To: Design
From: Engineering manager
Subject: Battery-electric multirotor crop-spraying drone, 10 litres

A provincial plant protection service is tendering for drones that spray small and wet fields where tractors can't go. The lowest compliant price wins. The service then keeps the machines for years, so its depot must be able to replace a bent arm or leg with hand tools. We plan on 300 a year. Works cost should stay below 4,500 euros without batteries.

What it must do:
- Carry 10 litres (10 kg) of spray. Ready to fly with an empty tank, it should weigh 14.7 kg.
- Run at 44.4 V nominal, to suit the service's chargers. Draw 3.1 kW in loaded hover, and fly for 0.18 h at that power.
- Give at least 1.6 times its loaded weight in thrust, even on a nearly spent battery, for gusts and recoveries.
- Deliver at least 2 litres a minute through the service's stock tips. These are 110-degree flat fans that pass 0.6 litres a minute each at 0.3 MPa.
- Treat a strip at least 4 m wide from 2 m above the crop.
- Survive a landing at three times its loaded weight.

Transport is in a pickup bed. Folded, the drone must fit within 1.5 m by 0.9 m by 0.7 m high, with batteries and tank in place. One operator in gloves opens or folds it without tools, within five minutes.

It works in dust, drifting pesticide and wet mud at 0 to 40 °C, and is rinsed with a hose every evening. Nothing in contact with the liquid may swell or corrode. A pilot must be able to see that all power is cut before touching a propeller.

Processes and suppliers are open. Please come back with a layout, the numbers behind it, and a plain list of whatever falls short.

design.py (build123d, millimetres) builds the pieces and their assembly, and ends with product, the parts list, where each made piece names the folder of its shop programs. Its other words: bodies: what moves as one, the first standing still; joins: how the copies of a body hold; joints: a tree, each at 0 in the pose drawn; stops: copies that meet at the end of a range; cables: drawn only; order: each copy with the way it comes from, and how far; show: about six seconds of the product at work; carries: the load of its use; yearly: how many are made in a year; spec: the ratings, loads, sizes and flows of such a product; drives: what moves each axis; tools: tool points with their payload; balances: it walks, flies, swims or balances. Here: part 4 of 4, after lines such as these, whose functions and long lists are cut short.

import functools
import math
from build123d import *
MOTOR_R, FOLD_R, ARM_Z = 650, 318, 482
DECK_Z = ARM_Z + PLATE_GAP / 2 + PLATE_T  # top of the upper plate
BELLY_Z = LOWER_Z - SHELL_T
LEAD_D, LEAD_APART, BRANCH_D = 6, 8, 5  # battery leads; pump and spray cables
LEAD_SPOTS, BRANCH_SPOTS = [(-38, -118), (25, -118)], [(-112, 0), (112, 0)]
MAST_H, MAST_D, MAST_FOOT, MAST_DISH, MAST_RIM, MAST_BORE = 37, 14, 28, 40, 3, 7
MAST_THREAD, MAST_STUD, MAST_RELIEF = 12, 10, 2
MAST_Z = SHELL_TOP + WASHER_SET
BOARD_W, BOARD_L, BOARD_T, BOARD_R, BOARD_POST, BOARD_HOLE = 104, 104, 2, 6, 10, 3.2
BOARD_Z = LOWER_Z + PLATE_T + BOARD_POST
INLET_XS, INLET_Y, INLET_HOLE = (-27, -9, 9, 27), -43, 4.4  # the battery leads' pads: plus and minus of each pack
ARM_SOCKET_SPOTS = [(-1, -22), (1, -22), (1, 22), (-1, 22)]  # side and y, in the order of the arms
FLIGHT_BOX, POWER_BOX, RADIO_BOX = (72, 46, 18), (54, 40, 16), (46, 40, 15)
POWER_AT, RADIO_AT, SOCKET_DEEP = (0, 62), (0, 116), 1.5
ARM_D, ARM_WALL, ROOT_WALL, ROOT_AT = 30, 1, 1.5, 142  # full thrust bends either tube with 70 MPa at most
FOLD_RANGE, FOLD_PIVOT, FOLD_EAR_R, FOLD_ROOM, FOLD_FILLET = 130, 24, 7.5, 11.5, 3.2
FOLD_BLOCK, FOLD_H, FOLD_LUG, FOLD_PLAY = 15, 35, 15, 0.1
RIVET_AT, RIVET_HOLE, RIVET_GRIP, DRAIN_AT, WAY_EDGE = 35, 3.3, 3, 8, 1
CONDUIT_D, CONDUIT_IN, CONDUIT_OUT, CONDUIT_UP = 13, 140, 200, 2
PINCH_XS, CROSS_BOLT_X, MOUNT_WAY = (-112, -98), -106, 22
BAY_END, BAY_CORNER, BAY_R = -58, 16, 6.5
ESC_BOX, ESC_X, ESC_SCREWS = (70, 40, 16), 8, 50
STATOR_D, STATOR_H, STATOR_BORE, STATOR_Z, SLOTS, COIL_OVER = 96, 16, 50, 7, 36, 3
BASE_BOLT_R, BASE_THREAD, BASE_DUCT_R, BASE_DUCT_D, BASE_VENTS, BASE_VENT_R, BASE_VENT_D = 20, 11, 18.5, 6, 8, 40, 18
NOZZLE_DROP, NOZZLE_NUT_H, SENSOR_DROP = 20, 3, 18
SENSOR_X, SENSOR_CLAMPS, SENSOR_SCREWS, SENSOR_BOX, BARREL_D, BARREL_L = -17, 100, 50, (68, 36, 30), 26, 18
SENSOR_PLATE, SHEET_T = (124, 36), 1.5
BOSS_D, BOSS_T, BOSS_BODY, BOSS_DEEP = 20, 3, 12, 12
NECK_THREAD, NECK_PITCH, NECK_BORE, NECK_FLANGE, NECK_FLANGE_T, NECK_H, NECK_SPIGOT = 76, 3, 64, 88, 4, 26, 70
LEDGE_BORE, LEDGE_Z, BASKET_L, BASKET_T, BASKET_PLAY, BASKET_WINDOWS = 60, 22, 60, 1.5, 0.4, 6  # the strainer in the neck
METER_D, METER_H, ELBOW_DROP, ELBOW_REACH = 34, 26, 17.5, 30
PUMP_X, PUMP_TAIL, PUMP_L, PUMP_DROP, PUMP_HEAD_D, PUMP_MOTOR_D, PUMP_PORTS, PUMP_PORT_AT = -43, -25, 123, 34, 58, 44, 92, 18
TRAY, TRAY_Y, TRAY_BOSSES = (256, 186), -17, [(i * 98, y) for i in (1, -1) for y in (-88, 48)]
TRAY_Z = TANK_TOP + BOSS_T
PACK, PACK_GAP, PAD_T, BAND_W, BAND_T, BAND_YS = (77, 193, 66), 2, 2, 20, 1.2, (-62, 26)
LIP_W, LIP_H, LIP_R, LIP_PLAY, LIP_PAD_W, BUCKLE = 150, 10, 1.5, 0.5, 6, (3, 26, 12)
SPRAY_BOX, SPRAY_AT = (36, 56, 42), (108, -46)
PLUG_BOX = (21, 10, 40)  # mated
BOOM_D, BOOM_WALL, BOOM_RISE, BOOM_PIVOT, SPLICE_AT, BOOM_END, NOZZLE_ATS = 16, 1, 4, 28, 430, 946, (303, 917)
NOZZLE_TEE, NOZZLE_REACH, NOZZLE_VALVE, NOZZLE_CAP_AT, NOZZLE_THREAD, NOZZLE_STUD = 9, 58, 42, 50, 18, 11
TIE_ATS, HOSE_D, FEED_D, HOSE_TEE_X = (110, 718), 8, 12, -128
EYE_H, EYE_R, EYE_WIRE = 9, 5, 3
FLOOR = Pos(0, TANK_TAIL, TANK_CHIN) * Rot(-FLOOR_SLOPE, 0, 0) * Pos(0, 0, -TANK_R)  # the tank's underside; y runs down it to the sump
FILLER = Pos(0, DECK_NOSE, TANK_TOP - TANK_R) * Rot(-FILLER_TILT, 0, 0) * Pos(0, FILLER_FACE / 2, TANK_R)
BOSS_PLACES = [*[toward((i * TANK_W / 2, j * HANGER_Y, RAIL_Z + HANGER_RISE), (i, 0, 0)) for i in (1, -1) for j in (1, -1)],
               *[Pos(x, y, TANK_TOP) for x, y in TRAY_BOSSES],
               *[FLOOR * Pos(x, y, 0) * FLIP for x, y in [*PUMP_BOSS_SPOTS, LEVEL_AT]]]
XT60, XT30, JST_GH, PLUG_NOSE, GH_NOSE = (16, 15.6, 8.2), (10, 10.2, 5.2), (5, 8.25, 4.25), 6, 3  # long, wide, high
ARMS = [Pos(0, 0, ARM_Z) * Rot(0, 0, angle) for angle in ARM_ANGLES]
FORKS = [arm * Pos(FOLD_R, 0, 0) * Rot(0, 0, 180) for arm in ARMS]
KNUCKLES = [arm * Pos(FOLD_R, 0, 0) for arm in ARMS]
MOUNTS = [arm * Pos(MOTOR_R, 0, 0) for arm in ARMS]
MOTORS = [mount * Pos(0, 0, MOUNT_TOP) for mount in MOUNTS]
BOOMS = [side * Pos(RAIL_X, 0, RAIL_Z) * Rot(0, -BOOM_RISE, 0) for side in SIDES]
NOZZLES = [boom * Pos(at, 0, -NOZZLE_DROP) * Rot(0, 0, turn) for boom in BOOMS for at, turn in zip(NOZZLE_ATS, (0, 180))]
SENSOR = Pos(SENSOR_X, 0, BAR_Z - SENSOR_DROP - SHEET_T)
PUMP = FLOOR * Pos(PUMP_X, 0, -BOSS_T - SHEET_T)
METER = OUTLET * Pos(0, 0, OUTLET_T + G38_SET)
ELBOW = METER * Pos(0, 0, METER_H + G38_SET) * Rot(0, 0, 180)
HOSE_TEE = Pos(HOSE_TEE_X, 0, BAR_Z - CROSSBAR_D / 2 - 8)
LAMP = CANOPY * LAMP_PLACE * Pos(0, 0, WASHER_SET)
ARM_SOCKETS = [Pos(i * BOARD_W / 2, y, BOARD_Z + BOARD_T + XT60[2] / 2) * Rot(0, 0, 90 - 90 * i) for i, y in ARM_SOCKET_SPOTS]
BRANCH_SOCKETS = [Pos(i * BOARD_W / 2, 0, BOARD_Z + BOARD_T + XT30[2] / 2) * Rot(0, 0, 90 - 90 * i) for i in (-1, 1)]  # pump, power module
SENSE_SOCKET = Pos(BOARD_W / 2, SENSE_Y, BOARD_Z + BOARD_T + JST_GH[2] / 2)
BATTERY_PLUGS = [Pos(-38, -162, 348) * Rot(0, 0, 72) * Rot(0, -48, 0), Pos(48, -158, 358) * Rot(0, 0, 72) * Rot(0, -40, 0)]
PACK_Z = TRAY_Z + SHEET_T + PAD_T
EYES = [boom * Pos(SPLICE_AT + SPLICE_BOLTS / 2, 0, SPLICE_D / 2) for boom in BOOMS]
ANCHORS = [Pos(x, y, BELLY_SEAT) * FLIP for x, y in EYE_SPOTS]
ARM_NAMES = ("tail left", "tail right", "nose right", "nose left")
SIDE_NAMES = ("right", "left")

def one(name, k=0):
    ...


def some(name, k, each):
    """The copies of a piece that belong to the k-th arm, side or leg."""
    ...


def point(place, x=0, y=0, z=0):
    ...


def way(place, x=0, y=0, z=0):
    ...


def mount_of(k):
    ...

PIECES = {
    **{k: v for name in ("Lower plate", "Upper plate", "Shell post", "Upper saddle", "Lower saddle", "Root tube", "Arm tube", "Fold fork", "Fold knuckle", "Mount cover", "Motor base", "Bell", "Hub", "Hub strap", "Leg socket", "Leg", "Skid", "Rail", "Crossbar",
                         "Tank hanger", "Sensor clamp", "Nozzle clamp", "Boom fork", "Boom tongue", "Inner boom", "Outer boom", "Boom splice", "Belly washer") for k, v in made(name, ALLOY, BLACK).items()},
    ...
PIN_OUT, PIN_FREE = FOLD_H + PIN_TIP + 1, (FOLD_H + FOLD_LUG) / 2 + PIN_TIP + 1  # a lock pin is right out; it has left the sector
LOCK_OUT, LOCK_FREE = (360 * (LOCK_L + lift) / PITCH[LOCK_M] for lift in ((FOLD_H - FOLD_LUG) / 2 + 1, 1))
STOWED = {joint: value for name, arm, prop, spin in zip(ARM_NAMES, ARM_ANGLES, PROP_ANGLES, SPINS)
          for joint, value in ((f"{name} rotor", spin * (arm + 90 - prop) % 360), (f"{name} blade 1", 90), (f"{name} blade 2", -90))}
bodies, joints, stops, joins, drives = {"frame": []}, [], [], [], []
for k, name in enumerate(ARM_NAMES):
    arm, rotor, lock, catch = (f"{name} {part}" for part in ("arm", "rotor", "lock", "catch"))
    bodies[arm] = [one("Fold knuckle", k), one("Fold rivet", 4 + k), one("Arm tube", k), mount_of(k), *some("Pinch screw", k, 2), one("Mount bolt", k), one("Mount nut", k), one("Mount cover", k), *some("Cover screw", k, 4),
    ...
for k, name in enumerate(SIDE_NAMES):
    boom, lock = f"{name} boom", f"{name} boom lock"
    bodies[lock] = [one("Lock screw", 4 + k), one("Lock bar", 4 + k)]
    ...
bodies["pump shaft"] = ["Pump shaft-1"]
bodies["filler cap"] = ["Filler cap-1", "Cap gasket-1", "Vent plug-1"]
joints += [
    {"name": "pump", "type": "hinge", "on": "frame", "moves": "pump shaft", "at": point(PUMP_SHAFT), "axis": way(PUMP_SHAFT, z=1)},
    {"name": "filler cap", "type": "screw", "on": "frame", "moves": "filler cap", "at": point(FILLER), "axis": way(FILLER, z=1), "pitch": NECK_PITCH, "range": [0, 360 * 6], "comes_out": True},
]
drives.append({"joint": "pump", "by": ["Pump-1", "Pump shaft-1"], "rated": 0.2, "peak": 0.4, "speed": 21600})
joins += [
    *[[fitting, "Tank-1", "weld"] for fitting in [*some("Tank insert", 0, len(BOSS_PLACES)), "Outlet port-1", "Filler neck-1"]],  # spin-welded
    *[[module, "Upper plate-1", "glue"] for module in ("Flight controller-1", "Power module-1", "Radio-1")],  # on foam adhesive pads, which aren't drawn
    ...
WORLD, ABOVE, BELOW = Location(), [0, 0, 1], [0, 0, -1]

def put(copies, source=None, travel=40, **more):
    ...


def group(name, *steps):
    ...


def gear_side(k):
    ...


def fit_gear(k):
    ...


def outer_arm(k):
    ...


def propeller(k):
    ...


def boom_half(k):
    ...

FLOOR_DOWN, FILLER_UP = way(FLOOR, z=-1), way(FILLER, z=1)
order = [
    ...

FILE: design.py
    *[put(one(plug, k), path=[way(place, x=30), [0, 0, 70]]) for plug, places in (("Arm plug", ARM_SOCKETS), ("Branch plug", BRANCH_SOCKETS), ("Sense plug", [SENSE_SOCKET])) for k, place in enumerate(places)],
    group("pump", put(["Pump-1", "Pump shaft-1"]), put("Pump plate-1", way(FLOOR, z=1)), put(some("Pump screw", 0, 4), way(FLOOR, z=1), 20)),
    group("tray", put("Battery tray-1"), put(["Battery pad-1", *some("Lip pad", 0, 2), "Spray controller-1"], ABOVE), put(some("Module screw", 4, 2), BELOW, 15), put(some("Battery strap", 0, 2), in_place="threaded")),
    group("tank", put("Tank-1"), *[put(one("Tank insert", k), way(place, z=1), 20) for k, place in enumerate(BOSS_PLACES)],
          put("Filler neck-1", FILLER_UP, 20), put("Outlet port-1", FLOOR_DOWN, 20), put("Outlet seal-1", FLOOR_DOWN, 10), put(["Flow meter-1", "Level sensor-1"], FLOOR_DOWN, 20),
          put("Outlet seal-2", FLOOR_DOWN, 10), put("Outlet elbow-1", FLOOR_DOWN, 20), put("Strainer-1", FILLER_UP, BASKET_L + 10),
          put("@pump", FLOOR_DOWN), put(some("Plate screw", 1, 4), FLOOR_DOWN, 20), put("@tray", ABOVE), put(some("Plate screw", 0, 4), ABOVE, 20)),
    *gear_side(0), *fit_gear(0), *gear_side(1), *fit_gear(1),
    group("sensor", put("Height sensor-1"), put("Sensor plate-1", ABOVE), put([one("Module screw", 10 + i) for i in range(4)], ABOVE, 15)),
    group("crossbar", put("Crossbar-1"), put("Sensor clamp-1", [1, 0, 0], 220), put("Sensor clamp-2", [-1, 0, 0], 220), put(some("Clamp screw", 0, 2), [0, 1, 0], 20), put("@sensor", BELOW), put(some("Plate screw", 4, 2), BELOW, 20),
          put("Hose tee-1", BELOW), put(some("Tee tie", 0, 2), in_place="tied")),
    put(["Crossbar tee half-1", "Crossbar tee half-3"], ABOVE, 25), put("@crossbar", BELOW, 60), put(["Crossbar tee half-2", "Crossbar tee half-4"], BELOW),
    put(some("Tee screw", 6, 4)[0::2], ABOVE, 20), put(some("Tee screw", 6, 4)[1::2], BELOW, 20),
    put("@tank", path=[[0, 0, 4], [0, 400, 0]]), put(some("Tank shim", 0, 4), ABOVE, 20), put(some("Hanger screw", 0, 2), [1, 0, 0], 45), put(some("Hanger screw", 1, 2), [-1, 0, 0], 45),
    *[step for k in range(4) for step in outer_arm(k)],
    put("Whip antenna-1", BELOW, 15),
    *[step for k in range(2) for step in boom_half(k)],
    group("canopy", put("Top shell-1"), put("Mast seal-1", ABOVE, 10), put("Antenna mast-1", ABOVE, 20), put("Mast nut-1", BELOW, 20), put("Satellite antenna-1", ABOVE),
          put("Lamp seal-1", way(LAMP, z=1), 10), put("Status lamp-1", way(LAMP, z=1), 20), put("Lamp nut-1", way(LAMP, z=-1), 20)),
    put("@canopy", ABOVE, 80), put(some("Shell washer", 0, 4), ABOVE, 10), put(some("Shell screw", 0, 4), ABOVE, 15),
    *[step for k in range(4) for step in propeller(k)],
    group("cap", put("Filler cap-1"), put("Cap gasket-1", way(FILLER, z=-1), 25), put("Vent plug-1", FILLER_UP, 15)), put("@cap", FILLER_UP, 25),
    put(some("Battery", 0, 2), path=[[0, 0, LIP_H - SHEET_T - PAD_T + 1], [0, -260, 0]]), put(some("Battery plug", 0, 2), [0, -1, 0]),
]


def stop(place, x, y, z, heading=None, body="frame"):
    """A point of a cable in a place's own coordinates."""
    return body, Vector(point(place, x, y, z)), heading and Vector(way(place, *heading))


def cable(d, finish, *stops):
    """Where a point has no heading, it follows its neighbours."""
    stops = [s if isinstance(s[0], str) else stop(WORLD, *s) for s in stops]
    through = []
    for k, (body, at, heading) in enumerate(stops):
        if heading is None:
            heading = sum(((b[1] - a[1]).normalized() for a, b in zip(stops[max(k - 1, 0):k + 1], stops[max(k - 1, 0) + 1:k + 2])), Vector())
        through.append([body, [round(v, 2) for v in at], [round(v, 4) for v in heading.normalized()]])
    return {"d": d, "finish": finish, "through": through}


PLUS, MINUS, SIGNAL, HOSE = "#b81c22 plastic", "black rubber", "#303034 plastic", "#e4e4dc clear"
AHEAD, BACK, RISING, FALLING, FORE, AFT = (1, 0, 0), (-1, 0, 0), (0, 0, 1), (0, 0, -1), (0, 1, 0), (0, -1, 0)
AVIONICS_Z = DECK_Z + 8
FLIGHT_X, FLIGHT_Y, POWER_X, POWER_Y, RADIO_X = (size / 2 - SOCKET_DEEP for size in (*FLIGHT_BOX[:2], *POWER_BOX[:2], RADIO_BOX[0]))  # the floors of the modules' sockets


def in_conduit(k, y=0, z=0):
    """From the root tube through the fold into the outer tube."""
    arm, z = f"{ARM_NAMES[k]} arm", z + CONDUIT_UP
    return [stop(KNUCKLES[k], x, y, z, AHEAD, body) for x, body in ((-CONDUIT_IN, "frame"), (-FOLD_BLOCK, "frame"), (FOLD_BLOCK, arm), (CONDUIT_OUT, arm))]


def in_arm(k, y, z, bundled):
    """Down one arm: in the conduit, then beside the cross bolt."""
    return [stop(ARMS[k], ROOT_AT - 4, y, z, AHEAD), *in_conduit(k, *bundled), *[stop(MOUNTS[k], x, y, z, AHEAD, f"{ARM_NAMES[k]} arm") for x in (CROSS_BOLT_X, BAY_END)]]

def arm_cables(k):
    """Each lies in a loop between the plates, which pays out the 55 mm that the folded arm takes."""
    arm, (i, y) = f"{ARM_NAMES[k]} arm", ARM_SOCKET_SPOTS[k]
    j, face = math.copysign(1, y), ESC_X - ESC_BOX[0] / 2

    def loop(z, beside, above, bundled):
        return [(i * 112, j * 20, z, (i, 0, 0)), (i * 131, j * 39, z, (0, j, 0)), (i * 112, j * 58, z, (-i, 0, 0)), (i * 83 - j * beside, j * 75, z, (0, j, 0)), *in_arm(k, beside, above, bundled)]

    return [
        *[cable(4.5, colour, stop(ARM_SOCKETS[k], XT60[0], s * 3.6, 0, AHEAD), *loop(z, s * 7, 2, (s * 2.3, -0.5)), stop(MOUNTS[k], face, s * 12, -7, AHEAD, arm)) for s, z, colour in ((1, 478, PLUS), (-1, 484, MINUS))],
        cable(CONDUIT_D, "black plastic", *in_conduit(k)),
        cable(2.5, SIGNAL, (i * FLIGHT_X, j * 12, AVIONICS_Z, (i, 0, 0)), (i * 66, j * 16, AVIONICS_Z - 2), *loop(490, 4.5, 7, (0, 3)), stop(MOUNTS[k], face, 6, -10, AHEAD, arm)),
        *[cable(3.5, colour, stop(MOUNTS[k], face, s, -3, BACK, arm), stop(MOUNTS[k], -BASE_VENT_R - 2, s, 12, RISING, arm), stop(MOTORS[k], -BASE_VENT_R - 2, s, STATOR_Z - COIL_OVER, RISING, arm))
          for s, colour in ((-4, PLUS), (0, "#d8b020 plastic"), (4, "#2850a0 plastic"))],
    ]


def battery_cables(k):
    """From the pack to its plug, and from the socket to the board."""
    plug, (gx, gy), long = BATTERY_PLUGS[k], LEAD_SPOTS[k], PLUG_BOX[2]
    leads = []
    for s, colour, x, pad in zip((1, -1), (PLUS, MINUS), (gx - LEAD_APART / 2, gx + LEAD_APART / 2), INLET_XS[2 * k:]):
        leads += [cable(LEAD_D, colour, ((2 * k - 1) * (PACK[0] + PACK_GAP) / 2 - s * 7, TRAY_Y - PACK[1] / 2, PACK_Z + 22, AFT), stop(plug, 0, s * 5.5, 0, BACK)),
                  cable(LEAD_D, colour, stop(plug, -long, s * 5.5, 0, BACK), stop(plug, -long - 26, s * 5.5, 26, RISING), stop(plug, -long - 6, s * 5.5, 52), (gx - 32 + 12 * k - s * 7, -188 - s * 4, 398),
                        (x, gy, BELLY_Z - 4, RISING), (x, gy, BELLY_Z + 12, RISING), ((x + pad) / 2, (gy + INLET_Y) / 2, 501, (pad - x, INLET_Y - gy, 0)), (pad, INLET_Y, BOARD_Z + BOARD_T, FALLING))]
    return leads


def boom_lines(k):
    boom, body, tee_z = BOOMS[k], f"{SIDE_NAMES[k]} boom", -NOZZLE_DROP - NOZZLE_TEE
    tied = [stop(boom, at, 0, -(BOOM_D + HOSE_D) / 2, AHEAD, body) for at in TIE_ATS]
    start = ([stop(HOSE_TEE, 22, 0, 0, AHEAD), (-76, -13, 123), (-40, -29, 128), (45, -27, 140), (135, -22, 182), (205, -20, 238)] if k == 0 else
             [stop(HOSE_TEE, -22, 0, 0, BACK), (-186, -16, 143), (-203, -28, 203), (-234, -18, 250)])
    return [
        cable(HOSE_D, HOSE, *start, tied[0], stop(boom, NOZZLE_ATS[0] - NOZZLE_REACH, 0, tee_z, AHEAD, body)),
        cable(HOSE_D, HOSE, stop(boom, NOZZLE_ATS[0] + NOZZLE_REACH, 0, tee_z, AHEAD, body), stop(boom, 520, 0, tee_z + 3, None, body), tied[1], stop(boom, NOZZLE_ATS[1] - NOZZLE_REACH, 0, tee_z, AHEAD, body)),
        cable(2, "#55565a steel", stop(ANCHORS[k], 0, 0, EYE_H), stop(EYES[k], 0, 0, EYE_H, None, body)),  # the stay: a swaged loop at each eye
    ]


def from_spray_controller(n, *rest):
    """Out of its forward sockets, and down between the tank and the right rail."""
    x, y, z = SPRAY_AT[0] - 9 + 6 * n, SPRAY_AT[1] + SPRAY_BOX[1] / 2, TRAY_Z + SHEET_T + SPRAY_BOX[2] / 2
    lane = 38 - 4.5 * n
    return cable(4, SIGNAL, (x, y - SOCKET_DEEP, z, FORE), (140, lane - 2, 374), (166, lane, 330), (168, lane, 275, FALLING), (146, lane, 226), *rest)


# Rails: 44.4 V (50.4 full, 42 spent) from two 12S packs in parallel; each gives 35 A in loaded hover and 120 A for seconds, on 8 AWG through a 150 A plug, and a 150 A fuse and a shunt on the power board;
#   each of 4 arm outputs, 17 A in hover, 52 A at full thrust, limited to 60 A: XT60, 12 AWG pair, 80 A speed controller, three phase leads, stator. No brakes or encoders: the drives are sensorless;
#   at 4250 rpm a stator takes 38.6 V, and winding, controller and packs drop 5.3 V;
#   pump branch, 2.5 A, fused 5 A: XT30, two-core lead, the pump's own driver; power module branch, fused 2 A: XT30, power module, 5 V 3 A to the flight controller.
# 5 V and signals from the flight controller: four throttle leads, radio (with coax to the whip), satellite antenna, status lamp, spray controller.
# From the board to the flight controller, by the sense lead: the bus voltage and each pack's current, by which it counts the charge, warns, and lands when they are spent or one drops out.
# From the spray controller: level sensor, flow meter, pump command and the height sensor's bus.
# There is no stop button: the radio disarms the drives, and pulling both battery plugs isolates them.
# The modules' signal plugs and the phase leads' bullet connectors aren't drawn
cables = [
    *battery_cables(0), *battery_cables(1),
    *[line for k in range(4) for line in arm_cables(k)],
    cable(BRANCH_D, MINUS, stop(BRANCH_SOCKETS[0], XT30[0], 0, 0, AHEAD), (-93, 0, 480, BACK), (*BRANCH_SPOTS[0], BELLY_Z + 7, FALLING), (*BRANCH_SPOTS[0], BELLY_Z - 6, FALLING), (-116, -66, 388), (-150, -100, 352), (-170, -96, 315),
          (-170, -94, 262), (-190, -100, 200), (-172, -122, 174), (-120, -134, 200), stop(PUMP, -PUMP_HEAD_D / 2 + 4, PUMP_TAIL + 9, -PUMP_DROP + 15, AHEAD)),
    cable(4, PLUS, stop(BRANCH_SOCKETS[1], XT30[0], 0, 0, AHEAD), (86, 0, 494, RISING), (80, 22, 526), (54, 56, 523), (POWER_X, POWER_AT[1], AVIONICS_Z, BACK)),
    cable(3, SIGNAL, stop(SENSE_SOCKET, JST_GH[0], 0, 0, AHEAD), (72, 33, 488, RISING), (70, 30, 506, RISING), (46, 37, AVIONICS_Z, BACK), (22, FLIGHT_Y, AVIONICS_Z, AFT)),
    cable(4, SIGNAL, (0, POWER_AT[1] - POWER_Y, AVIONICS_Z), (0, FLIGHT_Y, AVIONICS_Z)),
    cable(4, SIGNAL, (-RADIO_X, RADIO_AT[1], AVIONICS_Z, BACK), (-46, 90, AVIONICS_Z, AFT), (-33, 46, AVIONICS_Z), (-22, FLIGHT_Y, AVIONICS_Z, AFT)),
    cable(2.5, SIGNAL, (RADIO_X, RADIO_AT[1], AVIONICS_Z, AHEAD), (66, 92, AVIONICS_Z), (92, 56, 520), (110, 56, 510), (105, 70, 492), (94, 80, 478), stop(ARMS[2], ROOT_AT - 4, -4, -6, AHEAD),
          stop(ARMS[2], FOLD_R - 30, -4, -6, AHEAD), stop(FORKS[2], DRAIN_AT, 0, -FOLD_H / 2 + 4, FALLING)),
    cable(4, SIGNAL, (FLIGHT_X, 0, AVIONICS_Z, AHEAD), (60, -22, 526), (40, -52, 531), (8, -40, 531), (0, -16, 530, FORE), (0, 0, MAST_Z - MAST_STUD, RISING), (0, 0, MAST_Z + MAST_H, RISING)),
    cable(4, SIGNAL, (-12, -FLIGHT_Y, AVIONICS_Z, AFT), (-66, -92, 526), (-6, -126, AVIONICS_Z), stop(LAMP, 0, 0, -12, RISING)),
    cable(BRANCH_D, SIGNAL, (16, -FLIGHT_Y, AVIONICS_Z, AFT), (46, -54, 520), (88, -30, 522), (*BRANCH_SPOTS[1], 490, FALLING), (*BRANCH_SPOTS[1], BELLY_Z - 6, FALLING), (112, -48, 426), (110, -92, 424), (108, -112, 403, FALLING),
          (SPRAY_AT[0], SPRAY_AT[1] - SPRAY_BOX[1] / 2 + SOCKET_DEEP, TRAY_Z + SHEET_T + SPRAY_BOX[2] / 2, FORE)),
    from_spray_controller(0, (104, 38, 182), stop(BOSS_PLACES[-1], 13, 0, BOSS_T + 7, BACK)),
    from_spray_controller(1, (98, 34, 174), (52, 40, 162), stop(METER, METER_D / 2, 0, 14, BACK)),
    from_spray_controller(2, (96, 18, 176), (20, 2, 172), (-28, -4, 170), stop(PUMP, 0, PUMP_TAIL + PUMP_L, -PUMP_DROP + 12, AFT)),
    from_spray_controller(3, (104, 26, 150), (66, 24, 104), stop(SENSOR, SENSOR_BOX[0] / 2, 10, -SENSOR_BOX[2] / 2 - 4, BACK)),
    cable(FEED_D, HOSE, stop(ELBOW, ELBOW_REACH, 0, ELBOW_DROP, AHEAD), (-76, 34, 126), (-95, -8, 100), (-116, -62, 96), (-146, -108, 140), stop(PUMP, -PUMP_PORTS / 2, PUMP_TAIL + PUMP_PORT_AT, -PUMP_DROP, AHEAD)),
    cable(FEED_D, HOSE, stop(PUMP, PUMP_PORTS / 2, PUMP_TAIL + PUMP_PORT_AT, -PUMP_DROP, AHEAD), (62, -104, 156), (28, -70, 116), (-84, -72, 121, BACK), stop(HOSE_TEE, 0, -26, 0, FORE)),
    *boom_lines(0), *boom_lines(1),
]


def every(kind, value):
    return {joint["name"]: value for joint in joints if joint["name"].endswith(kind)}


SPIN_UP = 6 * 360
product = {
    "name": "Four-rotor crop spraying drone, 10 litres",
    "yearly": 300,
    "pieces": PIECES,
    "bodies": bodies,
    "joins": joins,
    "joints": joints,
    "stops": stops,
    "drives": drives,
    "tools": [{"on": "Tank-1", "at": [0, 0, 270], "payload_kg": 10}],
    "balances": True,
    "cables": cables,
    "order": order,
    "carries": [{"on": ["Tank-1"], "newtons": 100}],
    "show": [
        {"move": {**{f"{name} rotor": SPIN_UP + STOWED[f"{name} rotor"] for name in ARM_NAMES}, "pump": SPIN_UP}, "seconds": 3.5, "steady": True},
        {"move": {**{joint: value for joint, value in STOWED.items() if "blade" in joint}, **every("lock", LOCK_FREE), **every("catch", PIN_FREE)}, "seconds": 1},
        {"move": {**every("fold", FOLD_RANGE), **every("boom", 90)}, "seconds": 1.5},
        {"move": {**every("lock", 0), **every("catch", 0)}, "seconds": 1},
    ],
    "spec": {
        "grams": 14700, "volts": 44.4, "watts": 3100, "run_hours": 0.18,
        "loads": [{"on": mount_of(k), "newtons": 140, "way": ABOVE, "at": point(MOTORS[k])} for k in range(4)],  # full thrust
        "flows": [
            {"of": "water", "bar": 0.02, "in": point(FILLER, z=NECK_H / 2), "out": point(ELBOW, x=ELBOW_REACH - 3, z=ELBOW_DROP), "bore": 8},
            {"of": "water", "bar": 3.5, "in": point(NOZZLES[1], x=NOZZLE_REACH - 3, z=-NOZZLE_TEE), "out": point(NOZZLES[1], z=-NOZZLE_CAP_AT - 37), "bore": 1},
        ],
    },
}
